We make end-of-line packing equipment and sell it from a catalogue to small food and household-goods plants.
Our customers still stack cartons by hand, and ask for a collaborative palletizer cell that can follow the work from line to line.

1. Take taped cartons of up to 17 kg from a packing line and stack them on two pallets, so that one can be changed while the other fills. The typical case is 400 x 300 mm and 300 mm high.
2. Pallets are 1,200 x 800 mm and 144 mm high, brought by hand truck. Stacks go up to 2,000 mm above the floor, over the whole pallet.
3. Five cases a minute.
4. The line hands over cases at 840 to 860 mm above the floor, at 0.4 m/s. Three must be able to wait without touching.
5. People work beside it without a fence. Contact forces stay within ISO/TS 15066. There is a stop button at the operator's place and another at the infeed.
6. A held case stays held when a stop is pressed, and nothing sinks when the power fails.
7. One single-phase 230 V, 16 A supply through an IEC 60309 inlet. Many customers have no compressed air.
8. Two people move it by hand over a level floor and through an 1,800 mm wide doorway. It returns to the same position relative to its infeed without being taught again.
9. At most 4,700 mm long without pallets, and at most 650 kg.
10. The tool face follows ISO 9409-1-50-4-M6, so that customers can fit grippers they own.
11. Dry indoor halls with cardboard dust.
12. Electrical parts can be reached without dismantling the machine.
13. We expect to sell 100 a year.

---

**What the pallet corner asks**

1. **Worst reach.** A pallet rests against a buffer 432 mm from the cell's middle line. The 137 mm gap to the chassis leaves room for a foot only; above the chassis, 277 mm stay between deck and stack for a leg. With the pallet's end just short of the cross beam, the outermost centre of a case laid lengthwise lies 1,082 mm sideways and 443 mm along from the arm's axis, so 1,169 mm away. Buffers 140 mm longer would leave a leg its room down to the floor, but put that centre 1,300 mm away. The cups end at 1,743 mm there, and the sixth layer of 300 mm cases can't be finished.

2. **An arm, not a portal.** Two 800 mm pallets with a 300 mm case lane between them are 1,900 mm wide. A portal over them can't pass the 1,800 mm doorway. A six-axis arm folds in over its base. Its links are 710 and 540 mm. With the 150 mm wrist offset and 160 mm to the flange, it reaches √(1,410² + 150²) = 1,418 mm.

3. **A lifting pedestal, not a fixed one.** The cups sit 90 mm beside the tool's axis. At 1,169 mm, with the tool pointing down and the cups on its far side, the wrist can stand only 648 mm above or below the shoulder joint. A fixed pedestal thus serves a band of 1,296 mm, but 300 mm cases ask for about 1,600 mm, from the first layer's top at 444 mm to 40 mm above the full stack. A 640 mm lift widens the band to 1,936 mm, with the cup lips between 107 and 2,043 mm above the floor.

**Holding 17 kg at arm's length**

4. **Shoulder joints.** The case alone asks 17 x 9.81 x (1.25 + 0.09) = 223 Nm of J2. With the arm's own weight I estimate 499 Nm. The motor has a 75 mm bore and a 30 mm stack. At 16 kPa of shear it gives 16,000 x π/2 x 0.075² x 0.030 = 4.2 Nm. Through 160:1 at 75 % that is about 500 Nm. The next smaller set is rated at 225 Nm, so it serves J3, where I estimate 218 Nm. J1 shares J2's set.

5. **Joints as cartridges.** Bearing, strain-wave reducer, motor, brake, encoders and board are built on the bench as one plug. It slides into a bored casting and is held by radial screws and two pins. A joint can be changed without opening its gear. Four sizes cover six joints.

6. **Lift drive.** Column, arm and case weigh about 1.2 kN. A 1.27 Nm motor, a 2:1 belt and a 5 mm screw give 1.27 x 2 x 2π / 0.005 = 3.2 kN before friction, rated at 2.6 kN. The load turns the screw back with 1.2 kN x 5 mm / 2π = 1 Nm. A 3 Nm brake sits on the screw itself, so a broken belt doesn't drop the arm.

7. **Lift guides.** Two size 20 rails on a 150 x 150 x 8 mm steel column run in four blocks on a 10 mm mast. The rows of blocks are 88 mm apart, so every 500 Nm of tilt puts about 2.8 kN on each block. The screw pulls 185 mm beside the arm's axis, which adds about 1.2 kN x 0.185 m = 222 Nm when the arm reaches toward the console. At full height the rails end 14 mm below the lower blocks, so the rows can't move further apart downward.

**Gripping cartons without compressed air**

8. **Suction from above.** Side clamps need a gap between cases on the pallet. Five 60 mm cups at 0.4 bar hold 5 x 113 = 565 N, 3.4 times the case's weight. An electric vane pump supplies them. The outer cups have valves that shut when a small case leaves them uncovered.

**Working beside people**

9. **Feeling contact.** Strain gauges on each joint's output flange and four load cells under the lift drive stop arm and lift. The tool is held to 1,000 mm/s in the open and 60 mm/s within 40 mm of rollers or stack. From full speed, braking at 8 m/s² after 10 ms takes 63 + 10 = 73 mm. At 1 m/s the case alone hits a chest (40 kg, 25 N/mm) with √(17 x 40 / 57 x 25,000) = 546 N; 280 N is allowed. The arm's own mass adds to that. Laser scanners, set out past the pallets so that no stack hides anyone, must keep the arm below 0.25 m/s while anyone is in reach, where even the heaviest arm hits a chest with no more than √(40 x 25,000) x 0.25 = 250 N; an arm caught at the stack may ask for less. A head (4.4 kg, 150 N/mm) would still take √(4.4 x 150,000) x 0.25 = 203 N, against 130 N allowed, so they must also stop the arm short of anyone in its path.

10. **Stops.** Arm and lift ramp down, then the brakes close. Control supply and vacuum stay on. The lift's collar keeps a 3 mm gap to the deck at every height, so no edge shears past another.

**Standing still, then rolling away**

11. **Base.** An 8 mm steel channel 590 mm wide carries cabinet and lift. A 1,320 mm cross beam widens the stance at the conveyor end. A case at the pallet's outer corner toward the console hangs about 710 mm outside the line of the feet and tips with 118 Nm; the outstretched arm adds to that. Three 28 kg ballast plates hold against about 300 Nm, and chassis, cabinet and controller hold as well. The full sum, with the arm braking at full height, is still to be worked out. Levelling feet beside the castors wind up by a key from above.

12. **Infeed.** A conveyor 2,016 mm long has zones of 9, 8 and 9 rollers at 75 mm pitch. The shortest zone is 600 mm, enough for a 400 mm case. Each zone has one 24 V motor roller and belts to the others. Two 17.94 mm pins in 18 mm reamed bores, 730 mm apart, bring it back to its place. On feet alone, its 95 kg or so would have to be carried. Undocked, it rolls on four locking castors, which take the load once its feet are wound up 6 mm; that leaves 5 mm under them. The second pair of legs stands 366 mm from the free end, where by estimate it takes 1.7 kN to tip the conveyor. With these legs 480 mm nearer the cell, 350 N would do, which is a person leaning on it. Brackets set the castors 130 mm outside the legs, so that a sideways push at the rollers' height must reach about 360 N.

**Cables and hoses**

13. Robot cable, vacuum hose and earth wire hang in an energy chain inside the lift's shroud. Arm wiring runs through a tube in each joint that turns with the slow output, clear of the fast rotor. The vacuum hose runs outside the arm, because the cable bores are only 15 and 9 mm.

**Making 100 a year**

- Chassis, mast, cabinet and console: sheet steel, laser cut, bent and welded. The perforated panel is punched. The guide seats are milled after welding, which would pull them out of line.
- Six arm links: A356, sand cast and then bored. The patterns suit this volume.
- Joint housings, shafts and flanges: turned, milled and drilled.
- Heel covers and gripper guard: printed, with no mould to pay back.
- Conveyor: bent aluminium frames on sawn slotted profile, with bent steel brackets for the castors.
- Bought: reducer sets, motors, bearings, brakes, rails, ball screw, pump, controller, rollers, switchgear.

**Putting it together**

1. Weld and coat the chassis; add ballast, castors and feet.
2. Hang the column in its guides, then set the lift drive on its load cells.
3. Fit the wired mounting plate, cabinet body, controller and pump.
4. Fit the deck with its console, then the panels.
5. Build the arm from the foot outward, plugging the harness together at the seams.
6. Fit gripper, pads and hose; dock the conveyor.

For service, a cover over the lift drive and a hatch at each arm corner come off with screws. Three of the hatches lie under strapped foam pads.

**Check against the brief**

1. Two pallets: met, one on each side. While one is changed, the other fills only at the slow rate of point 3. 17 kg: to be tested. By estimate J2 has less than 1 % of its rating in hand and J3 3 %, so a heavier gripper costs payload. Both must be worked out again with weighed links, and the links lightened if they fall short.
2. 2,000 mm over the whole pallet: reached by the sum, but not shown with tolerances. With the shoulder joint at 1,075 mm and the cup lips 320 mm below the wrist, they reach 1,075 + 640 + 648 - 320 = 2,043 mm at the outermost corner. That is 3 mm more than the top case needs to be lowered its last 40 mm. A pallet 2 mm further out uses this up, so the gripper's 48 mm adapter must get shorter before release. The arm is all but straight there, so this corner is to be tested. Downward the lips reach 107 mm, below the pallet's top, so low cases can be set in the first layer too.
3. Five a minute: to be tested. Two 2.3 m swings with their ramps and four slow moves of 40 mm take about 7.5 of the 12 s. If a case must sink its whole 300 mm beside a neighbour at 60 mm/s, 4.3 s come on top, and almost nothing is left for gripping. With nobody near, the scanners spare this creeping. Beside people, swings at 0.25 m/s take 18.4 s and slow moves 2.7 s, which misses the rate with fewer than three a minute, and none while someone stands in the arm's path: is that acceptable?
4. Line height: met, 845 mm as built, and the leg sleeves let the bed be set to the line. Speed: met, 50 mm rollers at 920° a second give 0.40 m/s. Three waiting cases: met, each in its own zone of at least 600 mm.
5. Two stop buttons: met, on the console and at the conveyor's infeed end. Contact forces: missed at 1 m/s, and for a head at 0.25 m/s too; to be tested with the scanners.
6. Case held in a stop, arm and lift not sinking: provided for, to be tested. J2's brake holds 5 x 160 = 800 Nm against 499 Nm, the lift's 3 Nm against 1 Nm. In a power failure the pump stops and the case drops: missed. Pump, valves and the PLC that switches them need a battery with a 230 V inverter, to be sized to last until the case is taken off.
7. Supply: one phase, IEC 60309 inlet and no compressed air: met. 2,400 W / 230 V = 10.4 A holds only at a power factor of 1. The drives' rectifiers draw more, so staying under 16 A is to be tested. Above that, they need power factor correction.
8. Doorway: met, 1,462 mm over the castor pedals. Moving the cell by hand: to be tested. So is the conveyor, which rolls apart from the cell and is less than 900 mm wide over its castors. Return to position: to be tested.
9. Length: met, 4,252 mm over the front castors' pedals. Mass: 578 kg estimated, to be weighed. Scanners and battery come on top, and may add 72 kg at most.
10. Tool face: met, four M6 on a 50 mm circle and a 31.5 mm pilot. A gripper without a hole for the 6 mm locating pin needs that pin pulled out first.
11. Dust: the joints have O-rings and lip seals; to be tested. The arm controller, though, stands behind open 11 mm holes, which need a filter mat, with its cooling worked out again.
12. Electrical access: met for the switchgear, though its door opens only about 50° while a stack stands on the near pallet. Met for the arm controller too, behind a panel with six screws. Missed for the joint boards: they are 60 mm across and don't pass the arm's hatches of 56 mm or less, so the joint has to come out. Would you accept swapping the whole joint?
13. 100 a year: the processes suit it; not costed.

Other trade-offs: the closely spaced guide blocks make stiffness at full height a test item. If it sways too much, mast and guides must get stiffer, since moving the rows apart would cost stroke that the top layer needs. The outside hose keeps J1, J4 and J6 from using their full ranges.

The model that follows has neither the scanners nor the pump's battery, and both hold up its release. Still to be worked out are the scanners' number, stands and fields, and the battery's size, its place and how its inverter takes over the running pump.

design.py (build123d, millimetres) builds the pieces and their assembly, and ends with product, the parts list, where each made piece names the folder of its shop programs. Its other words: bodies: what moves as one, the first standing still; joins: how the copies of a body hold; joints: a tree, each at 0 in the pose drawn; stops: copies that meet at the end of a range; couples: gears, screws, belts and cables; cables: drawn only; order: each copy with the way it comes from, and how far; show: about six seconds of the product at work; yearly: how many are made in a year; spec: the ratings, loads, sizes and flows of such a product; drives: what moves each axis; tools: tool points with their payload; tolerances: datums, sizes and fits that matter, by piece. Part 1 of 7:

FILE: design.py
"""Collaborative palletizer: chassis, cabinet, console, lifting pedestal, six-axis arm, vacuum gripper and roller conveyor."""

import functools
import math
from types import SimpleNamespace as Sizes

from build123d import *


# ---------------------------------------------------------------- threads and fits
G_1_8, G_1_2 = 9.728, 20.955  # ISO 228 pipe threads
PITCH = {3: 0.5, 4: 0.7, 5: 0.8, 6: 1, 8: 1.25, 10: 1.5, 12: 1.75, 15: 1, 20: 1.5, 22: 1.5, 32: 1.5, G_1_8: 0.907, G_1_2: 1.814}
TAP_DRILL = {3: 2.5, 4: 3.3, 5: 4.2, 6: 5, 8: 6.8, 10: 8.5, 12: 10.2, 20: 18.5, G_1_8: 8.8, G_1_2: 19}
CLEAR = {3: 3.4, 4: 4.5, 5: 5.5, 6: 6.6, 8: 9, 10: 11, 12: 13.5}
CAP_HEAD = {3: 5.5, 4: 7, 5: 8.5, 6: 10, 8: 13, 10: 16, 12: 18}  # ISO 4762
BUTTON_HEAD = {3: 5.7, 4: 7.6, 5: 9.5, 6: 10.5, 8: 14}  # ISO 7380
SUNK_HEAD = 2.24  # ISO 10642, in diameters
NUT = {5: (8, 4.7), 6: (10, 5.2), 8: (13, 6.8)}  # ISO 4032: across flats, height
WELD_NUT = {4: (9, 3.5), 5: (10, 4), 6: (11, 5)}  # DIN 929
SLIP, PLUG_PLAY, RACE_PLAY, BEARING_FIT, BOND = 0.04, 0.1, 0.03, 0.012, 0.06
NIP = 0.2  # stays open behind a bearing's clamp, so that it squeezes a ring that is 0.12 under its width
SEAL_GRIP, BAND_STRETCH = 0.3, 1  # on the diameter
LEAD_IN, SUNK, DRIVE_FLAT = 0.5, 0.5, 0.7
BRAKE_PLAY = 0.3  # across the flats of a brake's hub, so that the disc floats freely
DOWEL_SLOT = 1  # a second locator lies in a slot, so much longer than wide, that points to the first
EDGE_BREAK = 0.3  # every laser-cut or punched blank is brushed on both sides before it is bent; the break is not drawn

# ---------------------------------------------------------------- arm
ARM_X, FOOT_Z = 1207, 830
SHOULDER_HEIGHT, UPPER_ARM, FOREARM, WRIST_OFFSET, FLANGE_REACH = 245, 710, 540, 150, 160
SWING, LEAN, DIP, TOOL_TURN = 12, 40, 17, -102
J1_SEAM, SIDE_SEAM, J4_SEAM, J6_SEAM, ARM_OFFSET = 52, 88, 150, 108, 200
SEAM_GAP, COLLAR = 0.5, 3.5
PLUG_CORD, PLUG_GROOVE, FLANGE_GROOVE = 2, (2.6, 1.5), 6.2  # each plug's O-ring, its groove's width and depth, and the groove's place on a flange
BOSS_SCREWS, SPOKES, RACE_PILOT, SPLINE_RECESS, TUBE_SEAL_W, BUSH_LIP = 8, 8, 2, 2.2, 3, 1.5
RING_D, RING_L, RING_FACE, RING_GAP, RING_SCREW_Z = 35, 6.2, 1.5, 1.3, 3.8  # encoder rings; the gap to the board leaves 0.4 over a sensor
BOARD_D, BOARD_BORE, BOARD_T, BOARD_PCD, SPACER = 60, 19, 1.6, 52, 8
BOARD_PLUG_R, BOARD_PLUGS = 24, dict(bus_in=208, bus_out=152, tool=90, brake=60, gauges=300)  # all on the board's open side, the harness's plugs toward the hatch
SOCKET_EAR, SOCKET_SCREW_Z, SOCKET_NOSE = 4, -3.5, 6  # a motor's socket, from the back of its housing
SOCKET_FLAT_L = 7.5  # the seat of its ear, where that lies under the housing's skin
WINDING_HEAD, AIR_GAP, SHIELD_PILOT, STATOR_GAP = 4, 0.6, 2, 1  # at each end of a stator's stack; round its rotor; the motor housing's pilot on the front shield; before and behind a stator
ROTOR_HUB_WALL, ROTOR_WEB = 3, 4  # of the rotors with a rim
LEAD_NOTCH, LEAD_ANGLE, EARTH_ANGLE, EARTH_FLAT = 6, 135, 60, (0.6, 8)  # the way for a stator's leads, and the depth and length of the earth lug's seat
CLAMP_DOWELS, DOWEL_PLAY, TUBE_BEARING_W, SPIDER_ARM, SPIDER_T = 4, 0.03, 4, 7, 2
SEAM_SPACER, SEAM_EAR_T, SEAM_SOCKET_L, SEAM_PLUG_L, SEAM_THREAD = 15, 2, 12, 14, 6  # the harness's connectors


def cartridge(**given):
    """A joint cartridge's sizes, with the depth of each face behind the seam."""
    j = Sizes(**given)
    j.race_0 = j.mouth - 1
    j.race_1 = j.race_0 + j.race_w
    j.race_mid = (j.race_d + j.race_od) / 2
    j.cup_0 = j.race_1 + j.disc_t
    j.cup_1 = j.cup_0 + j.cup_l
    j.spline_0 = j.cup_1 - j.spline_w
    j.seal_1 = j.cup_1 + SPLINE_RECESS + j.seal_w
    j.shield_1 = j.seal_1 + 0.8
    j.hub_1 = j.shield_1 + j.ball_w
    j.housing_0 = j.shield_1 - j.shield_relief
    j.stator_0 = j.housing_0 + SHIELD_PILOT + STATOR_GAP
    j.stator_1 = j.stator_0 + j.stack + 2 * WINDING_HEAD
    j.wall_0 = j.stator_1 + STATOR_GAP
    j.wall_1 = j.wall_0 + j.ball_w + 2
    j.brake_1 = j.wall_1 + j.brake_l
    j.board_0 = j.brake_1 + SPACER
    j.ring_0 = j.board_0 + BOARD_T + RING_GAP
    j.spider_0 = j.board_0 + BOARD_T + SPACER
    j.end = j.spider_0 + TUBE_BEARING_W
    j.half = 180 / j.count
    j.lead_r = (j.stator_od + j.stator_id) / 4 + 1
    j.socket_r = j.motor_od / 2 - j.socket_flat
    j.case_groove = j.row - j.radial[0] / 2 - 3
    j.groove_root = j.plug - 2 * PLUG_GROOVE[1]
    j.window_r = (j.seal_d + 1 + j.window) / 2
    return j


# stack: the length of a stator's iron; rotor_rim: the bore of a rotor's rim, where it reaches forward over the front bearing
HEAVY = dict(frame="large", mouth=6.5, spigot=22, rim=9, flange_row=12.5, radial=(6, 14), pin_l=12, count=8, window=8, disc_t=5, plate_t=5, pilot=24,
             ball="6805", ball_d=25, ball_od=37, ball_w=7, shaft_end=24, shaft_mid=28, shaft_bore=20, shaft_seal=32, tube_d=18, seal_w=4, shield_relief=2,
             brake_l=15, brake_screw=(4, 16), brake_hub=30, socket=(10, 16, -7.5), tube_bearing=24, seam_plug=30)
LIGHT_JOINT = dict(frame="small", mouth=5.5, pin_l=10, plate_t=4, pilot=15,
                   ball="6803", ball_d=17, ball_od=26, ball_w=5, shaft_end=16, shaft_mid=19, shaft_bore=13, shaft_seal=23, tube_d=12, seal_w=3,
                   brake_l=13, brake_screw=(3, 14), brake_hub=19, socket=(7, 10, 2), tube_bearing=18, seam_plug=18, socket_flat=0)
SIZE_40 = cartridge(**HEAVY, size=40, ratio=160, d=150, plug=138, row=27, race_d=90, race_od=115, race_w=13, seal_d=98, seal_od=106, cap_pcd=126, cap_screw=(5, 16),
                    web=8.5, spoke=4, clamp_pcd=76, clamp_screw=(8, 30), relief=111, gear_bore=108, cup_d=103, cup_l=40, boss_d=64, boss_t=5, boss_pcd=48, boss_screw=(10, 20),
                    spline_od=135, spline_w=20, spline_pcd=120, spline_screw=(6, 45), motor_flange=132, motor_od=108, stator_od=104, stator_id=75, stack=30,
                    rotor_rim=62, socket_flat=3, brake_od=80, brake_disc=56, brake_pcd=68, dowel=(8, 20))  # J1, J2
SIZE_32 = cartridge(**HEAVY, size=32, ratio=160, d=128, plug=116, row=25, race_d=70, race_od=90, race_w=10, seal_d=76, seal_od=84, cap_pcd=103, cap_screw=(4, 12),
                    web=7.5, spoke=3, clamp_pcd=58, clamp_screw=(6, 25), relief=87, gear_bore=85, cup_d=82, cup_l=35, boss_d=52, boss_t=4, boss_pcd=40, boss_screw=(8, 16),
                    spline_od=110, spline_w=17, spline_pcd=100, spline_screw=(5, 40), motor_flange=110, motor_od=88, stator_od=82, stator_id=56, stack=26,
                    rotor_rim=46, socket_flat=0, brake_od=72, brake_disc=48, brake_pcd=60, dowel=(6, 16))  # J3
SIZE_25 = cartridge(**LIGHT_JOINT, size=25, ratio=160, d=108, plug=98, spigot=19, rim=8, flange_row=11.5, row=24, radial=(5, 12), count=8,
                    race_d=50, race_od=80, race_w=13, seal_d=60, seal_od=68, cap_pcd=89, cap_screw=(4, 12), web=7.5, window=8, spoke=2.5, clamp_pcd=42, clamp_screw=(5, 25), disc_t=3,
                    relief=74, gear_bore=67, cup_d=64, cup_l=28, boss_d=40, boss_t=3, boss_pcd=30, boss_screw=(6, 16), spline_od=85, spline_w=12, spline_pcd=75, spline_screw=(4, 30),
                    motor_flange=85, motor_od=66, stator_od=62, stator_id=44, stack=18, rotor_rim=35, shield_relief=2,
                    brake_od=60, brake_disc=36, brake_pcd=46, dowel=(4, 16))  # J4, J5
SIZE_20 = cartridge(**LIGHT_JOINT, size=20, ratio=160, d=88, plug=78, spigot=17, rim=5, flange_row=11, row=21.5, radial=(4, 10), count=6,
                    race_d=50, race_od=66, race_w=8, seal_d=55, seal_od=61, cap_pcd=72, cap_screw=(3, 10), web=5.5, window=5, spoke=2, clamp_pcd=41, clamp_screw=(4, 20), disc_t=3,
                    relief=60, gear_bore=55, cup_d=52, cup_l=26, boss_d=32, boss_t=3, boss_pcd=24, boss_screw=(5, 10), spline_od=70, spline_w=10, spline_pcd=62, spline_screw=(3, 25),
                    motor_flange=70, motor_od=55, stator_od=51, stator_id=38, stack=16, rotor_rim=None, shield_relief=0,
                    brake_od=58, brake_disc=31, brake_pcd=40, dowel=(4, 12))  # J6

# Each link turns a corner. joint: the cartridge in its barrel; neck: the branch's diameter; at: its depth behind the seam; throat: the inside of the corner;
# full, swell: how square and how wide the heel is; port, seam: the flange that the branch takes, and how far out; crown, hatch, lugs: the heel cover.
LARGE_COVER = dict(crown=26, hatch=56, lugs=42, screw=4)
MIDDLE_COVER = dict(crown=24, hatch=46, lugs=37, screw=4)
SMALL_COVER = dict(crown=17, hatch=32, lugs=27.5, screw=3)
SHOULDER = Sizes(**LARGE_COVER, joint=SIZE_40, neck=150, at=SHOULDER_HEIGHT - J1_SEAM, throat=9.5, full=2, swell=0, wall=4.5, port=SIZE_40, seam=SIDE_SEAM)
ARM_ROOT = Sizes(**LARGE_COVER, joint=SIZE_40, neck=140, at=ARM_OFFSET - SIDE_SEAM, throat=7, full=1.5, swell=0, wall=4.5)
ARM_HEAD = Sizes(**MIDDLE_COVER, joint=SIZE_32, neck=110, at=ARM_OFFSET - SIDE_SEAM, throat=23, full=2, swell=0, wall=4.5)
ELBOW = Sizes(**MIDDLE_COVER, joint=SIZE_25, neck=128, at=J4_SEAM, throat=30.5, full=2, swell=2, wall=4, port=SIZE_32, seam=SIDE_SEAM)
FOREARM_HEAD = Sizes(**MIDDLE_COVER, joint=SIZE_25, neck=108, at=SIDE_SEAM, throat=6, full=3, swell=0, wall=4, port=SIZE_25, seam=FOREARM - J4_SEAM)
WRIST = Sizes(**SMALL_COVER, joint=SIZE_20, neck=108, at=J6_SEAM, throat=14.5, full=1.4, swell=0, wall=4, port=SIZE_25, seam=WRIST_OFFSET - SIDE_SEAM)
SHANK_ROWS = [(130, 137), (185, 130), (245, 123), (330, 118), (430, 114), (530, 111.5)]  # the upper arm's diameter, out from J2
FOREARM_HEAD.waist = [(130, 92), (200, 86), (290, 92)]  # the forearm's diameter, out from J5
THROAT_RELIEF = (2.5, 25)  # a port's countersinks run on so far, as a cone and then straight
HATCH_RIM, SEAT_PAST_ROW, COVER_LAND, CORD, GROOVE_DEPTH = 7, 10, 3, 1.5, 1.2
FOOT_W, FOOT_T, FOOT_R, FOOT_BOLTS, FOOT_SKIRT = 190, 12, 30, 146, 164
FOOT_SEAT, FOOT_SPOT, FOOT_PIN, FOOT_PINS = FOOT_T - 1.5, 20, (8, 20), ((50, -84), (-50, 84))  # dowels
FOOT_SEAL = 145  # the bore of the O-ring that shuts the foot against the adapter plate
FOOT_GROOVE = (FOOT_SEAL + PLUG_CORD - PLUG_GROOVE[0], FOOT_SEAL + PLUG_CORD + PLUG_GROOVE[0])  # the two diameters of its groove
SOCKET_FACE, SOCKET_Z, SOCKET_BOSS, SOCKET_FLANGE, SOCKET_CUT, SOCKET_HOLES = 93, 15, (104, 30), (96, 29, 4), (74, 20, 5), (86, 17.5)  # rectangular connector, size A 16, with the 25-pole crimp insert
HOOD, HOOD_PULL, HOOD_GLAND, HOOD_LATCH = (78, 29, 36), 15, 24, 12
BASE_BAND, WRIST_BAND, BAND_T = 58, 27, 2.5
TOOL_PCD, TOOL_PILOT, TOOL_BOSS, TOOL_DOWEL, TOOL_DOWEL_DEPTH = 50, 31.5, 63, 6, 8  # ISO 9409-1-50-4-M6
TOOL_FACE = FLANGE_REACH - J6_SEAM
TOOL_RECESS, TOOL_FLOOR, TOOL_WAY = 6, 14, 12  # from the flange's face: the pilot's depth and the floor's back; the way for the tool cable
TOOL_CORE_D, TOOL_CORE_PCD, GROMMET_GRIP, GROMMET_COLLAR = 1.4, 5, 0.6, (15, 0.8)  # the grommet that seals that way round the cable's four cores

# Foam pads: ribbed drums from z0 to z1 on their joint's axis, each in two halves
ARM_PAD = Sizes(link=ARM_HEAD, od=250, z0=4, z1=198, ribs=3, eye=96, on_port=False)
ELBOW_PAD = Sizes(link=ELBOW, od=250, z0=4, z1=190, ribs=3, eye=96, on_port=True)
WRIST_PAD = Sizes(link=FOREARM_HEAD, od=204, z0=18, z1=160, ribs=2, eye=64, on_port=False)
RIB_DEPTH, STRAP_W, STRAP_T, HOSE_D = 13, 16, 1.5, 25
PAD_DRAFT = 5  # of a pad's openings at its split face
HOSE_EXIT, HOSE_ENTRY, BULKHEAD_RISE, BULKHEAD_REACH = 130, -45, 48, 28
LOW_HOLDER, HIGH_HOLDER, FOREARM_HOLDER = 180, 548, 130  # hose holders, along their links

# ---------------------------------------------------------------- gripper (z up, 0 at the tool flange)
ADAPTER_D, ADAPTER_L, MANIFOLD_T, CARRIER_T = 62, 48, 16, 6
GRIP_OFFSET, CUP_PITCH, CUP_D, CUP_REACH = 90, (110, 106), 60, 90  # five cups hold 565 N at 0.4 bar, 3.4 times a case
STEM_L, STEM_THREAD, STEM_BORE, VALVE_SEAT = 36, 6, 5, 2.5  # the stems of the four outer cups are flow valves
MANIFOLD_X, MANIFOLD_W, MANIFOLD_R = (-34, 176), 150, 12
PLENUM, PLENUM_R, PLENUM_DEPTH, PLENUM_LAND, PLENUM_CORD, PLENUM_GROOVE = (124, 120), 10, 8, 1.5, 2.5, (3, 2)
GUARD_L, GUARD_W, GUARD_R, GUARD_H, GUARD_BRIM, GUARD_WALL, GUARD_LUG = 420, 300, 90, 68, 46, 3, (150, 119)
MANIFOLD_TOP = -ADAPTER_L
CARRIER_TOP = MANIFOLD_TOP - MANIFOLD_T
NIPPLE_AT, SWITCH_AT, HAND_EARTH_AT = (GRIP_OFFSET, -15), (GRIP_OFFSET - 35, 35), (-20, 52)

# ---------------------------------------------------------------- chassis
BASE_Z, BASE_W, BASE_T, BASE_R, BASE_X0, BASE_X1 = 145, 590, 8, 14, -10, 1975
SKIRT_Z, NOTCH_Z, NOTCH_X, WINDOW_X, WINDOW_Z = 30, 82, 145, 1603, 72  # the window lies clear of the bend
BEAM_X, BEAM_W, BEAM_L, BEAM_H, BEAM_T = 1935, 140, 1320, 44, 6
UNDER_BASE = BASE_Z - BASE_T
CASTOR_FRONT, CASTOR_REAR, CASTOR_HOLES, CASTOR_T, CASTOR_H, WHEEL_D, TRAIL = (30, 232), (BEAM_X, 615), 60, 5, 115, 80, 32
JACK_FRONT, JACK_REAR, PAD_T = (90, 232), (BEAM_X + 25, 555), (20, 15)
JACK_NECK, JACK_KEY, JACK_NUT = 22, 6, (18, 6)  # threaded down to its hexagon under a thin nut, a foot winds up 88 by a key from above, and then clears its castor all round
RIB_T, RIB_H, RIB_X, RIB_Y = 10, 60, (-165, 290), 104  # under the lift, x from J1
BALLAST, BALLAST_X, BALLAST_BOLTS = (340, 520, 20), (350, 700, 1680), 200
STOP_W, STOP_L, STOP_Z, STOP_H, STOP_T = 70, 75, 105, 55, 5  # longer stops would put the pallet's far corner out of the arm's reach at full height
STOP_SLOT, STOP_SLOT_AT = (35, 14), (-40, -38)
STOP_X, SENSOR_Z, FLOOR_WAY = BEAM_X - (BEAM_W + STOP_W) / 2, 75, (1000, 75)  # cable ways
WAY_D, STUD_FLANGE = 20, 1.5
DOCK_Y, DOCK_T, DOCK_PINS, LINK_T, DOCK_POST_D, DOCK_POST_Z, DOCK_BORE = -365, 12, 110, 10, 30, 90, 18
DOCK_SEAT, DOCK_HEAD, DOCK_PLAY, DOCK_STUD = 12, (28, 5), 0.06, 110  # a pin at each side of the cabinet locates the conveyor

# ---------------------------------------------------------------- cabinet
CAB_L, CAB_W, DECK_Z, DECK_T, RIM_Z, CORNER_R, SKIN_T, END_LEG = 1960, 300, 850, 3, 812, 20, 2, 35
RAIL_T, RAIL_X0, RAIL_IN, LOW_RAIL_Z, HIGH_RAIL_Z, RAIL_BOLT_Y = 3, 24, 114, 185, 790, 127
CAB_TOP, SIDE_Y = DECK_Z - DECK_T, CAB_W / 2
SEAM_X, SEAM_W, PANEL_Z0, PANEL_Z1, PANEL_RETURN = 868, 13, 150, 810, 16
PANEL_SCREW_Z, BAY_1_SCREWS, BAY_2_SCREWS = (170, 800), (65, 560, 830), (905, 1400, 1895)
FLOOR_BOLTS, DECK_SCREWS = (150, 700, 1260, 1810), (300, 560, 760, 1200, 1400, 1660)
DECK_SEAM, DECK_GAP, DECK_LID, LID_X, LID_EDGE = 1290, 2, (130, 150), 915, 12
SILENCER_AT = (-110, 180)  # y and z on the end wall
DOOR_SWING = 175
LOCK_X, LOCK_Z, HINGE_Z, HINGE_Y = 88, (266, 683), (290, 680), -SIDE_Y - 2
VENTS, VENT_W, VENT_CUT = ((222, 257), (681, 675)), 148, 125
FIELDS, MESH_AF, MESH_PITCH = ((1506, 460, 17, 18), (1391, 199, 10, 10)), 11, (21, 19)  # first hole and counts of each perforated field
GLAND_AT, INLET_AT, INLET_HOLES = (0, 525), (80, 240), 60  # y and z on the end wall
SHELF_X, SHELF_Z, SHELF_W, CONTROLLER = (1510, 1905), 415, 220, (410, 277, 370)
CONTROLLER_SHIFT = 5  # on its shelf, away from the lift's drive, which rests on load cells and must touch nothing
PLATE_X, PLATE_Y, PLATE_TOP, DIN_Z, DUCT_Z, DIN_L = (60, 840), 100, 820, (700, 520, 340), (610, 430), 700
STAY_Z, STAY_AF, STAY_THREAD, STAY_FLANGE = 805, 10, 10, (13, 2)  # two stays on weld studs tie the mounting plate's top to the rear top rail
LEAD_Z = 778  # the leads over the top row of switchgear
PUMP_X, VALVE_X, EARTH_AT = 1710, 950, (770, 280)
FAN_LEAD_D, CLIP_BASE, CLIP_EYE, CLIP_W = 4, (19, 1.5), 5, 8  # the clips of the fan's lead: their base, and the height and width of their eye
LOOP_FOOT, LOOP_HEAD, LOOP_BOW, DOOR_RUN = (-115, 240), (825, 520), 70, (340, 560)  # its loop beside the hinges, from y, z on the divider to x, z on the door, and its corner on the door

# ---------------------------------------------------------------- console
COLUMN_X, COLUMN_W, COLUMN_CHAMFER, SOLE_T, HATCH_Z = (66, 232), 240, 40, 6, (856, 1094)
HEAD, HEAD_TILT, HEAD_EDGE = (340, 420, 100), 43, (-6, 1163)
SCREEN, SCREEN_AT, BUTTON_AT, BUTTON_Y, BUTTON_HOLE = (240, 380), 212, 45, (-110, -62, 62, 110), 22.3  # IEC 60947 holes
LIGHT, LIGHT_Z, ISOLATOR_Z = (18, 140), 988, 1037
HOOK_X, HOOK_Z, NECK_SCREW_Z = 172, (965, 1005), 1158  # screws that blank the threads for a pendant's hook and cable clip

# ---------------------------------------------------------------- lift (x from J1)
STROKE, OVERRUN, TRIP, SCREW_LEAD, SCREW_X = 640, 8, 2, 5, 185  # past each end of the stroke: a limit switch trips, then a stop meets
TOP_X, TOP_W, TOP_T, SHROUD_Z, COAMING_Z = (-190, 100), 220, 20, 195, 862
POST_W, POST_WALL, POST_Z0, NUT_PLATE_T, TONGUE_W, NUT_L = 150, 8, 80, 25, 48, 40
POST_X, POST_TOP = (TOP_X[1] - POST_W, TOP_X[1]), FOOT_Z - TOP_T
GUIDE_Y, GUIDE_H, GUIDE_Z, GUIDE_PITCH, RAIL_W, RAIL_H, RAIL_BORE = 48, 30, (26, COAMING_Z), 60, 20, 17.5, (9.5, 8.5)  # profile rail size 20
BLOCK_W, BLOCK_Z = 44, (718, 806)
RAIL_PAD, SEAT_DEPTH, POCKET_Z, POCKET_R = (25, 6), 2, 645, 8  # the guides' seats are milled after welding, with a shoulder on each side
RAIL_X = POST_X[1] + RAIL_PAD[1] - SEAT_DEPTH
BLOCK_X = RAIL_X + GUIDE_H
MAST_X, MAST_W, MAST_T, MAST_DEPTH, MAST_TOP = BLOCK_X - SEAT_DEPTH, 216, 10, 85, 845
STOP_BAR, BUMPER, BUMPER_AT, SENSING_GAP, SWITCH_TAB = (48, 30, 20), (30, 20), (-6, 94), 2, (5, 24, 40)
STOP_LUG_Z, LIMIT_Z = BASE_Z + BUMPER[1] + OVERRUN, POST_Z0 + STROKE + TRIP
SWITCH_L, LIMIT_TAB, LIMIT_X, LIMIT_PROUD = 35, (5, 24, 26), MAST_X + MAST_T + 13, 16
SWITCH_X = BUMPER_AT[0] + STOP_BAR[0] / 2 + SENSING_GAP
DRIVE_X, DRIVE_Z, DRIVE_T, LEDGE_X, MOTOR_PLATE_T, MOTOR_SPACER, BELT_SPAN = (149, 290), 773, 15, 184, 6, 23, 75
SUPPORT_FLANGE, SUPPORT_PILOT, JOURNAL, JOURNAL_THREAD, LOCK_NUT, COLLAR_PROUD = 15, (40, 17), 47, 13, (22, 8), 2  # bearing unit FK15, and the screw's end for it
BRAKE_STAND, LOAD_CELL, NUT_BODY, BLOCK_THREAD = 15, (19, 20), 36, 6
DRIVE_TOP = DRIVE_Z + DRIVE_T
BRAKE_Z, LEDGE_Z = DRIVE_TOP + BRAKE_STAND, DRIVE_Z - LOAD_CELL[1]
MOTOR_X, MOTOR_Z, MOTOR_L = SCREW_X + BELT_SPAN, DRIVE_TOP + MOTOR_SPACER, 150
PULLEY_Z, PULLEY_W, PULLEY_D, BELT_T = 820, 20, (76.4, 38.2), 2.5  # HTD 5M: pitch circles of 48 and 24 teeth
SCREW_END, MOTOR_END = Sizes(d=12, key=4, sunk=2.5, z0=BRAKE_Z + 1), Sizes(d=14, key=5, sunk=3, z0=PULLEY_Z)  # shaft ends with DIN 6885 keys
NUT_PCD, SUPPORT_PCD, MOTOR_PCD = 47, 50, 70
LIFT_BRAKE = SIZE_32  # J3's brake sits on the screw itself: 3 N m, against the 1 N m with which the load drives it back
STEADY_Z, STEADY_T, STEADY_W = 30, 6, 64  # the bracket of the screw's lower bearing
HOSE_PORT, CABLE_PORT, CABLE_PORT_D, ROBOT_CABLE_D, LIFT_HOSE_D = (-169, 0), (-SOCKET_FACE - HOOD_GLAND, 0), 24, 13, 16
CHAIN_X, CHAIN_W, CHAIN_H, CHAIN_R, CHAIN_LOOP_Z = -147, 66, 32, 75, 290  # the energy chain hangs inside the shroud
ANCHOR_L, FIXED_END_Z, MOVING_END_Z, CHAIN_SHEET = 45, 620, 650, 5
CHAIN_POST_X, CLAMP_T, CLAMP_Z, DOWN_LINES = -103, 20, (300, 590), (-5, 20)  # robot cable and hose run down the post's back
LANE_GUARD_X = (-195, 102)

# ---------------------------------------------------------------- conveyor
BED_X, BED_L, BED_Y, BED_W, BED_Z, BED_T, BED_FLANGE = 3158, 2016, 100, 460, (738, 844), 3, 35
ROLLER_D, ROLLER_Z, ROLLER_PITCH, ROLLER_HEAD, AXLE_AF, ZONES = 50, 820, 75, 43, 11, (9, 8, 9)
ROLLERS = sum(ZONES)
STOP_BOX_SPAN, STOP_BOX_OUT, STOP_BOX_H, BRACKET_T = 40, 48, 47, 5
TIE_X, TIE_Z, POST_HOLES, FENCE_Z = (-825, 0, 825), 764, (70, 600, 930), (768, 872)
BELT_ROOM, COMB_GAP = 29, 3  # fence and pan box the belts in; the gap round a roller takes no finger
NIP_GUARD_L, NIP_GUARD_SCREWS = BED_W - BELT_ROOM - 4, 300
TORQUE_ARM, ARM_SCREW_Z, PINCH_Z, ARM_SLIT = (24, 8), (-37, -52), 11, 1.5  # a motor roller's anchor, from its axle
PROFILE, LEG_X, LEG_Y, LEG_Z, SLEEVE_Z, SLEEVE_SCREWS = 50, (2255, 3800), 235, (45, 620), 465, (540, 585)
BED_CASTOR_OUT, BED_CASTOR_Z, BED_CASTOR_T, BED_CASTOR_SCREWS, BED_CASTOR_TOP = 130, CASTOR_H + 1, 6, (190, 150), 205  # out from a leg's middle, and 1 off the floor while the conveyor stands on its feet
BRACE_Z, STRINGER_Z, GUSSET, BRACE_BRACKET = 370, 225, 85, 50
SIDE_GUIDE, SIDE_GUIDE_X, SIDE_GUIDE_HOLES = (270, BED_FLANGE, 12), 755, 200  # on the far frame, where the case is picked
END_STOP_Z, END_STOP_T, BUFFER, BUFFER_LAND = (790, 868), 6, (22, 60, 104), 10.5
JUNCTION, JUNCTION_Y = (70, 100, 44), 240


# ================================================================ sketches and hole shapes
def outline(*points, plane=Plane.XZ):
    with BuildSketch(plane) as sketch:
        Polygon(*points, align=None)
    return sketch.sketch


def corners(points):
    """Each corner of a closed outline, with the unit steps toward its two neighbours."""
    ring = [Vector(*p) for p in points]
    return [(p, (ring[k - 1] - p).normalized(), (ring[(k + 1) % len(ring)] - p).normalized()) for k, p in enumerate(ring)]


def lathe_outline(*points, lead=LEAD_IN):
    """A half section (radius, z), with a lead-in chamfer on each square outside corner."""
    sense = sum(a[0] * b[1] - a[1] * b[0] for a, b in zip(points, points[1:] + points[:1]))
    broken = []
    for k, (p, back, ahead) in enumerate(corners(points)):
        shortest = min(math.dist(points[k], points[k - 1]), math.dist(points[k], points[(k + 1) % len(points)]))
        size = min(lead, 0.4 * shortest)
        outside = ahead.cross(back).Z * sense > 0 and abs(ahead.dot(back)) < 0.01 and p.X > 0
        broken += [p + back * size, p + ahead * size] if outside else [p]
    return outline(*((p.X, p.Y) for p in broken))


def bent_strip(points, t, radius, plane):
    """The section of sheet t thick, bent to an inside radius along a middle line."""
    line = [Vector(*p) for p in points]
    ways = [(b - a).normalized() for a, b in zip(line, line[1:])]
    sides = []
    for side in (1, -1):
        edges, last = [], line[0] + Vector(0, 0, side).cross(ways[0]) * t / 2
        for corner, a, b in zip(line[1:], ways, ways[1:]):
            turn, inward = math.copysign(1, a.cross(b).Z), (b - a).normalized()
            centre = corner + inward * (radius + t / 2) / math.cos(math.acos(a.dot(b)) / 2)
            r = radius + t / 2 - side * turn * t / 2
            start, end = (centre - Vector(0, 0, turn).cross(w) * r for w in (a, b))
            edges += [Edge.make_line(last, start), Edge.make_three_point_arc(start, centre - inward * r, end)]
            last = end
        sides.append([*edges, Edge.make_line(last, line[-1] + Vector(0, 0, side).cross(ways[-1]) * t / 2)])
    ends = [Edge.make_line(sides[0][k] @ u, sides[1][k] @ u) for k, u in ((0, 0), (-1, 1))]
    return plane * Face(Wire([*sides[0], *sides[1], *ends]))


@functools.cache
def turned(*points):
    with BuildPart() as part:
        revolve(outline(*points), Axis.Z)
    return part.part


def drill(d, depth):
    """Cuts a plain hole from each current location, down its z."""
    add(turned((0, 1), (d / 2, 1), (d / 2, -depth), (0, -depth)), mode=Mode.SUBTRACT)


def drill_blind(d, depth):
    add(turned((0, 1), (d / 2, 1), (d / 2, -depth), (0, -depth - 0.3 * d)), mode=Mode.SUBTRACT)


def tap_blind(m, depth):
    r, drilled = TAP_DRILL[m] / 2, depth + 3 * PITCH[m]
    add(turned((0, 1), (m / 2, 1), (m / 2, -depth), (r, -depth), (r, -drilled), (0, -drilled - 0.6 * r)), mode=Mode.SUBTRACT)


def countersink(m, depth, above=0.2, clear=1):
    head, r = SUNK_HEAD * m / 2, CLEAR[m] / 2
    add(turned((0, above + clear), (head + above, above + clear), (head + above, above), (r, r - head), (r, -depth), (0, -depth)), mode=Mode.SUBTRACT)


def dowel_slot(d, at, depth):
    """Cuts the slot for a dowel down from a point; it lies along the line to the z axis."""
    with BuildPart(mode=Mode.PRIVATE) as slot:
        with BuildSketch(Plane(at)):
            SlotCenterToCenter(DOWEL_SLOT, d + DOWEL_PLAY, rotation=math.degrees(math.atan2(at[1], at[0])))
        extrude(amount=-depth)
    add(slot.part, mode=Mode.SUBTRACT)


def circle_of(pcd, count, z, start=0, facing=1):
    """Places on a bolt circle; facing -1 turns them to look down."""
    return [Rot(0, 0, start + 360 * k / count) * Pos(pcd / 2, 0, z) * Rot(0 if facing > 0 else 180, 0, 0) for k in range(count)]


def row_round(d, count, z, start=None):
    """Places round a barrel that look outward."""
    first = 180 / count if start is None else start
    return [Rot(0, 0, first + 360 * k / count) * Pos(d / 2, 0, z) * Rot(0, 90, 0) for k in range(count)]


def facing(point, way):
    return Plane(point, z_dir=way).location


def block(x0, x1, y0, y1, z0, z1, mode=Mode.ADD):
    with Locations(((x0 + x1) / 2, (y0 + y1) / 2, (z0 + z1) / 2)):
        Box(abs(x1 - x0), abs(y1 - y0), abs(z1 - z0), mode=mode)


def barrel(d, z0, z1, bore=0, mode=Mode.ADD):
    add(turned((bore / 2, z0), (d / 2, z0), (d / 2, z1), (bore / 2, z1)), mode=mode)


def make_ring(bore, od, z0, z1, lead=LEAD_IN):
    with BuildPart() as part:
        revolve(lathe_outline((bore / 2, z0), (od / 2, z0), (od / 2, z1), (bore / 2, z1), lead=lead), Axis.Z)
    return part.part


# ================================================================ standard parts
def make_screw(head, m, length):
    r, tip = m / 2, min(0.12 * m, 0.6)
    if head == "Cap":
        top, shape = m, [(r, 0), (CAP_HEAD[m] / 2, 0), (CAP_HEAD[m] / 2, 0.9 * m), (0.45 * CAP_HEAD[m], m)]
    elif head == "Button":
        top, shape = 0.55 * m, [(r, 0), (BUTTON_HEAD[m] / 2, 0), (BUTTON_HEAD[m] / 2, 0.08 * m), (0.4 * BUTTON_HEAD[m], 0.33 * m), (0.42 * m, 0.55 * m)]
    else:
        top, shape = 0, [(r, r - SUNK_HEAD * r), (SUNK_HEAD * r, 0)]
    with BuildPart() as part:
        revolve(outline((0, -length), (r - tip, -length), (r, tip - length), *shape, (0, top)), Axis.Z)
        with BuildSketch(Plane.XY.offset(top)):
            RegularPolygon((0.4 if head == "Cap" else 0.31) * m, 6, major_radius=False)
        extrude(amount=-(0.55 if head == "Cap" else 0.4) * m, mode=Mode.SUBTRACT)
    return part.part


def make_nut(m, af, height):
    with BuildPart() as part:
        with BuildSketch():
            RegularPolygon(af / 2, 6, major_radius=False)
            Circle(m / 2, mode=Mode.SUBTRACT)
        extrude(amount=height)
    return part.part


def make_dowel(d, length):
    """Ground to m6, so that it is tight in a reamed hole."""
    return make_ring(0, d + BEARING_FIT, 0, length)


def make_o_ring(bore, cord=CORD):
    with BuildPart() as part:
        Torus((bore + cord) / 2, cord / 2)
    return part.part


# ================================================================ joint cartridges (z is the depth behind the seam)
def plug_groove(j, z):
    """The groove for a plug's O-ring, which comes to rest in the casting before the row of holes."""
    barrel(j.d, z - PLUG_GROOVE[0] / 2, z + PLUG_GROOVE[0] / 2, bore=j.groove_root, mode=Mode.SUBTRACT)


def spline_screws(j, z):
    return circle_of(j.spline_pcd, 2 * j.count, z, j.half / 2)


def cap_screws(j, z):
    return circle_of(j.cap_pcd, 2 * j.count, z, facing=-1)


def clamp_screws(j, z):
    return circle_of(j.clamp_pcd, BOSS_SCREWS, z, 180 / BOSS_SCREWS, facing=-1)


def clamp_dowels(j, z):
    return circle_of(j.clamp_pcd, CLAMP_DOWELS, z, facing=-1)


def seam_ears(j, z):
    return circle_of(j.seam_plug + 8, 2, z, 90, facing=-1)


def brake_screws(j, z):
    return circle_of(j.brake_pcd, 3, z, 90)


def mouth_pins(j, d):
    """Two pins between the screws, unevenly spaced, clock a plug in one position only."""
    return row_round(d, j.count, j.row, 180)[:3:2]


def port_pins(j, d):
    return row_round(d, j.count, -j.flange_row, 0)[:3:2]


def window_arc(j):
    """The angles at which the middle line of the first window between two spokes starts and ends."""
    start = math.degrees(math.asin((j.spoke + j.window) / 2 / j.window_r))
    return start, 360 / SPOKES - start


def make_torque_flange(j):
    """The output: eight waisted spokes join hub and rim, and bend by 120 to 320 microstrain at the rated torque."""
    spigot, seat, bore = (j.plug - PLUG_PLAY) / 2, (j.race_d - RACE_PLAY) / 2, (j.tube_d + SLIP) / 2
    pilot_end, (start, end) = j.race_0 + RACE_PILOT, window_arc(j)
    with BuildPart() as part:
        revolve(lathe_outline((bore, -j.web), (j.plug / 2 - j.rim, -j.web), (j.plug / 2 - j.rim, -j.spigot), (spigot, -j.spigot), (spigot, -COLLAR), (j.d / 2, -COLLAR),
                              (j.d / 2, -SEAM_GAP), (j.seal_d / 2, -SEAM_GAP), (j.seal_d / 2, j.race_0), (seat, j.race_0), (seat, pilot_end), (bore, pilot_end)), Axis.Z)
        plug_groove(j, -FLANGE_GROOVE)
        with BuildSketch():
            with PolarLocations(0, SPOKES):
                SlotArc(Edge.make_circle(j.window_r, start_angle=start, end_angle=end), j.window)
        extrude(amount=-j.web, mode=Mode.SUBTRACT)
        with Locations(*clamp_screws(j, -j.web)):
            drill(CLEAR[j.clamp_screw[0]], j.web + pilot_end + 1)
        with Locations(*clamp_dowels(j, -j.web)):
            drill(j.dowel[0] + DOWEL_PLAY, j.web + pilot_end + 1)
        if j is not SIZE_20:
            with Locations(*seam_ears(j, -j.web)):
                tap_blind(3, 6)
        with Locations(*row_round(j.plug, j.count, -j.flange_row), *port_pins(j, j.plug)):
            drill(j.radial[0], j.rim + 1)
    return part.part


def make_bearing_cap(j):
    """Its brim stays clear of the casting's mouth, so the clocking pins alone set how deep the cartridge sits."""
    step, brim = j.plug / 2 - 0.5, j.mouth - SEAM_GAP
    with BuildPart() as part:
        revolve(lathe_outline((j.seal_od / 2, SEAM_GAP), (j.d / 2, SEAM_GAP), (j.d / 2, brim), (step + SEAM_GAP, brim), (step, j.mouth), (j.race_od / 2, j.mouth), (j.race_od / 2, j.race_0),
                              (j.seal_od / 2, j.race_0)), Axis.Z)
        with Locations(*cap_screws(j, SEAM_GAP)):
            countersink(j.cap_screw[0], j.mouth)
    return part.part


def make_gear_housing(j):
    """Its face stays back from the cap, which bears on the outer ring; flange sealant fills the gap."""
    plug, face, step, wall = (j.plug - PLUG_PLAY) / 2, j.mouth + NIP, j.cup_0 + 1.5, (j.d - j.plug) / 2
    with BuildPart() as part:
        revolve(lathe_outline((j.race_od / 2, face), (plug, face), (plug, j.spline_0), (j.gear_bore / 2, j.spline_0), (j.gear_bore / 2, step), (j.relief / 2, step),
                              (j.relief / 2, j.race_1), (j.race_od / 2, j.race_1)), Axis.Z)
        plug_groove(j, j.case_groove)
        with Locations(*cap_screws(j, face)):
            tap_blind(j.cap_screw[0], j.cap_screw[1] + SEAM_GAP - j.mouth + 1.5)
        with Locations(*spline_screws(j, j.spline_0)):
            tap_blind(j.spline_screw[0], j.spline_screw[1] - (j.shield_1 + j.plate_t - j.spline_0) + 2)
        with Locations(*row_round(2 * plug, j.count, j.row)):
            tap_blind(j.radial[0], j.radial[1] + SUNK - wall + 0.5)
        with Locations(*mouth_pins(j, 2 * plug)):
            drill_blind(j.radial[0], j.pin_l + SUNK - wall + 1)
    return part.part


def make_clamp_disc(j):
    """The hub in the inner ring: the torque flange draws the ring against its shoulder, and the flexspline bolts to its back.
    Four dowels take the peak torque on to the flange, at 110 to 220 MPa of shear; the ring presses on the shoulder with 160 MPa at most.
    Their holes are reamed with disc and flange screwed together, and the two stay a marked pair."""
    front, seat, bore = j.race_0 + RACE_PILOT + NIP, (j.race_d - RACE_PLAY) / 2, j.tube_d / 2 + 0.15
    rim, pilot, pilot_end = (j.race_mid - 1) / 2, (j.pilot - SLIP) / 2, j.cup_0 + j.boss_t - 1
    with BuildPart() as part:
        revolve(lathe_outline((bore, front), (seat, front), (seat, j.race_1), (rim, j.race_1), (rim, j.cup_0), (pilot, j.cup_0), (pilot, pilot_end), (bore, pilot_end)), Axis.Z)
        for spots, d in ((circle_of(j.boss_pcd, BOSS_SCREWS, j.cup_0), j.boss_screw[0]), (clamp_screws(j, front), j.clamp_screw[0]), (clamp_dowels(j, front), j.dowel[0])):
            with Locations(*spots):
                drill(d, j.cup_0 - front + 1)
    return part.part


def make_front_shield(j):
    """Carries the front rotor bearing, and before it the seal that keeps the reducer's grease from motor and brake."""
    recess, spigot, seal, hub = j.cup_1 + SPLINE_RECESS, (j.stator_od - SLIP) / 2, j.shaft_seal / 2, j.ball_od / 2 + 3.5
    ring, lip, face = (j.ball_od + RACE_PLAY) / 2, seal - 0.8, j.housing_0 + SHIELD_PILOT
    with BuildPart() as part:
        revolve(lathe_outline((seal, recess), (j.gear_bore / 2, recess), (j.gear_bore / 2, j.cup_1), (j.motor_flange / 2, j.cup_1), (j.motor_flange / 2, j.housing_0),
                              (spigot, j.housing_0), (spigot, face), (hub, face), (hub, j.hub_1), (ring, j.hub_1), (ring, j.shield_1),
                              (lip, j.shield_1), (lip, j.seal_1), (seal, j.seal_1)), Axis.Z)
        with Locations(*spline_screws(j, j.housing_0)):
            drill(CLEAR[j.spline_screw[0]], j.housing_0 - j.cup_1 + 1)
    return part.part


def socket_place(j):
    """Where the motor's socket sits: x away from the housing, y the way that its mouth looks."""
    return Rot(0, 0, 180) * Pos(j.socket_r, 0, j.wall_1)


def earth_seat(j):
    """The flat for the earth lug, whose barrel points round the housing toward the socket."""
    return Rot(0, 0, EARTH_ANGLE) * Plane((j.motor_od / 2 - EARTH_FLAT[0], 0, j.wall_1 + SOCKET_SCREW_Z), x_dir=(0, -1, 0), z_dir=(1, 0, 0)).location

def make_motor_housing(j):
    """The notch in its back wall lies over the stator's end face, so the leads pass straight through it as the stator slides in."""
    flange, ledge, lip, seat = j.shield_1 + j.plate_t, j.stator_od / 2 - 1.5, j.ball_od / 2 - 1.5, j.wall_0 + j.ball_w
    ring = (j.ball_od + RACE_PLAY) / 2
    with BuildPart() as part:
        revolve(lathe_outline((j.stator_od / 2, j.housing_0), (j.motor_flange / 2, j.housing_0), (j.motor_flange / 2, flange), (j.motor_od / 2, flange), (j.motor_od / 2, j.wall_1),
                              (lip, j.wall_1), (lip, seat), (ring, seat), (ring, j.wall_0), (ledge, j.wall_0), (ledge, j.stator_1),
                              (j.stator_od / 2, j.stator_1)), Axis.Z)
        with Locations(*spline_screws(j, flange)):
            drill(CLEAR[j.spline_screw[0]], flange - j.housing_0 + 1)
        with Locations(*brake_screws(j, j.wall_1)):
            drill(j.brake_screw[0], j.wall_1 - j.wall_0 + 1)
        with BuildSketch(Plane.XY.offset(j.stator_1)):
            with Locations(Rot(0, 0, LEAD_ANGLE) * Pos(j.motor_od / 2, 0)):
                SlotCenterToCenter(j.motor_od - 2 * j.lead_r, LEAD_NOTCH)
        extrude(amount=j.wall_1 - j.stator_1, mode=Mode.SUBTRACT)
        with Locations(Rot(0, 0, EARTH_ANGLE) * Pos(j.motor_od / 2, 0, j.wall_1)):
            block(-EARTH_FLAT[0], 1, -15, 15, -EARTH_FLAT[1], 0, mode=Mode.SUBTRACT)
        if j.socket_flat:
            with Locations(socket_place(j)):
                block(0, j.socket_flat + 1, -j.socket_r, j.socket_r, -SOCKET_FLAT_L, 0, mode=Mode.SUBTRACT)
        with Locations(earth_seat(j), socket_place(j) * facing((0, 0, SOCKET_SCREW_Z), (1, 0, 0))):
            tap_blind(3, 7)
    return part.part


def drive_flat(j, z0, z1, mode):
    """The flat by which the rotor shaft turns the wave generator and the brake's hub."""
    block(-5, 5, DRIVE_FLAT - j.shaft_end / 2 - SLIP * (mode == Mode.ADD), -j.shaft_end / 2 - 1, z0, z1, mode=mode)


def make_rotor_shaft(j):
    end, seat, mid, bore = (j.shaft_end - SLIP) / 2, (j.ball_d + BEARING_FIT) / 2, j.shaft_mid / 2, j.shaft_bore / 2
    front, step, back = j.spline_0 + 2, j.wall_1 + 1, j.board_0 - RING_GAP - RING_FACE
    with BuildPart() as part:
        revolve(lathe_outline((bore, front), (end, front), (end, j.cup_1), (seat, j.cup_1), (seat, j.hub_1), (mid, j.hub_1), (mid, j.wall_0), (seat, j.wall_0), (seat, step),
                              (end, step), (end, back), (bore, back), lead=0.3), Axis.Z)
        drive_flat(j, front, j.cup_1 - 1, Mode.SUBTRACT)
        drive_flat(j, step + 1, back, Mode.SUBTRACT)
    return part.part


def make_cable_tube(j):
    """Ground in one pass for the flange's hub, the seal, the encoder ring and the bearing behind it."""
    r, bore, lead = (j.tube_d + BEARING_FIT) / 2, j.tube_d / 2 - 1, 0.3
    with BuildPart() as part:
        revolve(outline((bore, -j.web), (r - lead, -j.web), (r, lead - j.web), (r, j.end - lead), (r - lead, j.end), (bore, j.end)), Axis.Z)
    return part.part


def make_tube_spider(j):
    """Stands over the board on its three spacers, and holds the tube's bearing 0.5 behind the output's encoder ring."""
    with BuildPart() as part:
        with BuildSketch():
            Circle(j.tube_bearing / 2 + 4)
            with PolarLocations(BOARD_PCD / 4, 3):
                SlotCenterToCenter(BOARD_PCD / 2, SPIDER_ARM)
        extrude(amount=SPIDER_T)
        with Locations((0, 0, SPIDER_T)):
            drill(j.tube_bearing + RACE_PLAY, SPIDER_T + 1)
        with Locations(*circle_of(BOARD_PCD, 3, SPIDER_T)):
            drill(CLEAR[3], SPIDER_T + 1)
    return part.part


def make_tube_race(j, outer):
    middle = (j.tube_d + j.tube_bearing) / 2
    return make_ring(*((middle + 0.2, j.tube_bearing) if outer else (j.tube_d, middle - 0.2)), 0, TUBE_BEARING_W, 0.2)


def make_seam_socket(j, ears=True):
    """z = 0 is its back, where the crimped contacts click in."""
    with BuildPart() as part:
        barrel(j.seam_plug, 0, SEAM_SOCKET_L - SEAM_THREAD)
        barrel(j.seam_plug - 3, 0, SEAM_SOCKET_L)
        if ears:
            with BuildSketch():
                SlotCenterToCenter(j.seam_plug + 8, 8, rotation=90)
            extrude(amount=SEAM_EAR_T)
            with Locations(*seam_ears(j, 0)):
                drill(CLEAR[3], SEAM_EAR_T + 1)
    return part.part


def make_seam_plug(j):
    """Its coupling ring screws over the socket's nose; z as on the socket."""
    r, nose, start, end = j.seam_plug / 2, (j.seam_plug - 3) / 2, SEAM_SOCKET_L - SEAM_THREAD + 1, SEAM_SOCKET_L + SEAM_PLUG_L
    with BuildPart() as part:
        revolve(lathe_outline((0, SEAM_SOCKET_L), (nose, SEAM_SOCKET_L), (nose, start), (r, start), (r, end - 6), (nose, end - 6), (nose, end), (0, end)), Axis.Z)
    return part.part


def make_tube_bush(j):
    """Lines an end of the cable tube, so that the leads turn on a rounded nylon lip; z = 0 is the tube's end."""
    r = j.tube_d / 2
    with BuildPart() as part:
        with BuildSketch(Plane.XZ):
            with BuildLine():
                Polyline((r, BUSH_LIP), (r, 0), (r - 1, 0), (r - 1, -5), (r - BUSH_LIP, -5), (r - BUSH_LIP, 0))
                RadiusArc((r - BUSH_LIP, 0), (r, BUSH_LIP), BUSH_LIP)
            make_face()
        revolve(axis=Axis.Z)
    return part.part


def make_joint_board():
    with BuildPart() as part:
        barrel(BOARD_D, 0, BOARD_T, bore=BOARD_BORE)
        with Locations(*circle_of(BOARD_PCD, 3, BOARD_T)):
            drill(3.2, BOARD_T + 1)
    return part.part


def make_roller_race(j, outer):
    return make_ring(j.race_mid + 1, j.race_od, j.race_0, j.race_1) if outer else make_ring(j.race_d, j.race_mid - 1, j.race_0, j.race_1)


def make_ball_race(j, outer):
    middle = j.ball_d + 0.32 * (j.ball_od - j.ball_d)
    return make_ring(middle + 0.4, j.ball_od, 0, j.ball_w, 0.3) if outer else make_ring(j.ball_d, middle, 0, j.ball_w, 0.3)


def make_lip_seal(d, od, width):
    """Its lip looks along z, toward the grease."""
    lip, case, t = d / 2 - 0.02, (od + SEAL_GRIP) / 2, (od - d) / 8
    return turned((case, 0), (case, width), (case - t, width), (case - t, t), (lip + 1.2 * t, t), (lip + 0.8 * t, width - 0.5), (lip, width - 1), (lip + 0.4 * t, 0))


def make_gauge_ring(j):
    """The foil that shuts the flange's windows. Its gauges lie potted on the spokes' flanks; each of its two bridges reads four spokes crosswise, which cancels tilt"""
    with BuildPart() as part:
        barrel(j.plug - 2 * j.rim - 0.4, -j.web - 0.8, -j.web, bore=j.seal_d - 5)
    return part.part


def make_flexspline(j):
    r, wall = j.cup_d / 2, 0.7
    with BuildPart() as part:
        revolve(outline((j.pilot / 2 + LEAD_IN, j.cup_0), (j.boss_d / 2, j.cup_0), (j.boss_d / 2, j.cup_0 + 1), (r, j.cup_0 + 1), (r, j.cup_1), (r - wall, j.cup_1), (r - wall, j.cup_0 + 1 + wall),
                        (j.boss_d / 2, j.cup_0 + 1 + wall), (j.boss_d / 2, j.cup_0 + j.boss_t), (j.pilot / 2, j.cup_0 + j.boss_t), (j.pilot / 2, j.cup_0 + LEAD_IN)), Axis.Z)
        with Locations(*circle_of(j.boss_pcd, BOSS_SCREWS, j.cup_0 + j.boss_t)):
            drill(CLEAR[j.boss_screw[0]], j.boss_t + 1)
    return part.part


def make_circular_spline(j):
    bore, pilot = j.cup_d / 2 + 0.2, (j.gear_bore - SLIP) / 2
    with BuildPart() as part:
        revolve(lathe_outline((bore, j.spline_0 - 2), (pilot, j.spline_0 - 2), (pilot, j.spline_0), (j.spline_od / 2, j.spline_0), (j.spline_od / 2, j.cup_1), (pilot, j.cup_1),
                              (pilot, j.cup_1 + 2), (bore, j.cup_1 + 2), lead=0.3), Axis.Z)
        with Locations(*spline_screws(j, j.cup_1)):
            drill(CLEAR[j.spline_screw[0]], j.spline_w + 1)
    return part.part


def make_wave_generator(j):
    """Its hub reaches past the shaft's end, and holds the seal on the cable tube there."""
    r, hub, z0, z1 = j.cup_d / 2 - 0.85, j.shaft_end / 2, j.spline_0 + 2, j.cup_1
    nose = z0 - TUBE_SEAL_W - 1
    with BuildPart() as part:
        revolve(lathe_outline((hub, nose), (hub + 3, nose), (hub + 3, z0), (r, z0), (r, z1), (0.7 * r, z1), (0.7 * r, z0 + 4), (hub + 4, z0 + 4), (hub + 4, z1), (hub, z1)), Axis.Z)
        drive_flat(j, z0, z1 - 1.5, Mode.ADD)
    return part.part


def make_stator(j):
    """The stack between its two potted winding heads."""
    z0, z1, r, bore = j.stator_0, j.stator_1, (j.stator_od - BOND) / 2, j.stator_id / 2
    front, back = z0 + WINDING_HEAD, z1 - WINDING_HEAD
    with BuildPart() as part:
        revolve(lathe_outline((bore + 2, z0), (r - 2, z0), (r - 2, front), (r, front), (r, z1), (bore + 2, z1), (bore + 2, back), (bore, back), (bore, front), (bore + 2, front)), Axis.Z)
    return part.part


def make_rotor(j):
    """Its magnets stand 1 past each end of the stack. All but the smallest carry them on a rim, which a web joins to the hub."""
    z0, z1, r, bore = j.stator_0 + WINDING_HEAD - 1, j.stator_1 - WINDING_HEAD + 1, j.stator_id / 2 - AIR_GAP, (j.shaft_mid + BOND) / 2
    if not j.rotor_rim:
        return make_ring(2 * bore, 2 * r, z0, z1)
    rim, hub, hub_0 = j.rotor_rim / 2, j.shaft_mid / 2 + ROTOR_HUB_WALL, j.hub_1 + 4
    front, back = (z0 + z1 - ROTOR_WEB) / 2, (z0 + z1 + ROTOR_WEB) / 2
    with BuildPart() as part:
        revolve(lathe_outline((bore, hub_0), (hub, hub_0), (hub, front), (rim, front), (rim, z0), (r, z0), (r, z1), (rim, z1), (rim, back), (hub, back), (hub, z1), (bore, z1)), Axis.Z)
    return part.part


def make_motor_socket(j):
    """It lies beside the brake, screwed by its ear to the motor housing."""
    size, length, x = j.socket
    with BuildPart() as part:
        block(x, x + size, -length, 4, 0.5, size + 0.5)
        block(x + 1, x + size - 1, 4 - SOCKET_NOSE, 4, 1.5, size - 0.5, mode=Mode.SUBTRACT)
        block(x + 1, x + 2, 4 - SOCKET_NOSE, 4, 1.5, 2.5)  # key
        block(x + size / 2 - 1.5, x + size / 2 + 1.5, 2, 4, size + 0.5, size + 1.1)  # catch
        block(0, SOCKET_EAR, -4, 4, -7, -0.2)
        block(2, SOCKET_EAR, -4, 4, -0.2, 0.5)
        if x + size < SOCKET_EAR:
            block(x + size, SOCKET_EAR, -4, 4, 0.5, 3)
        with Locations(facing((SOCKET_EAR, 0, SOCKET_SCREW_Z), (1, 0, 0))):
            drill(CLEAR[3], SOCKET_EAR + 1)
    return part.part
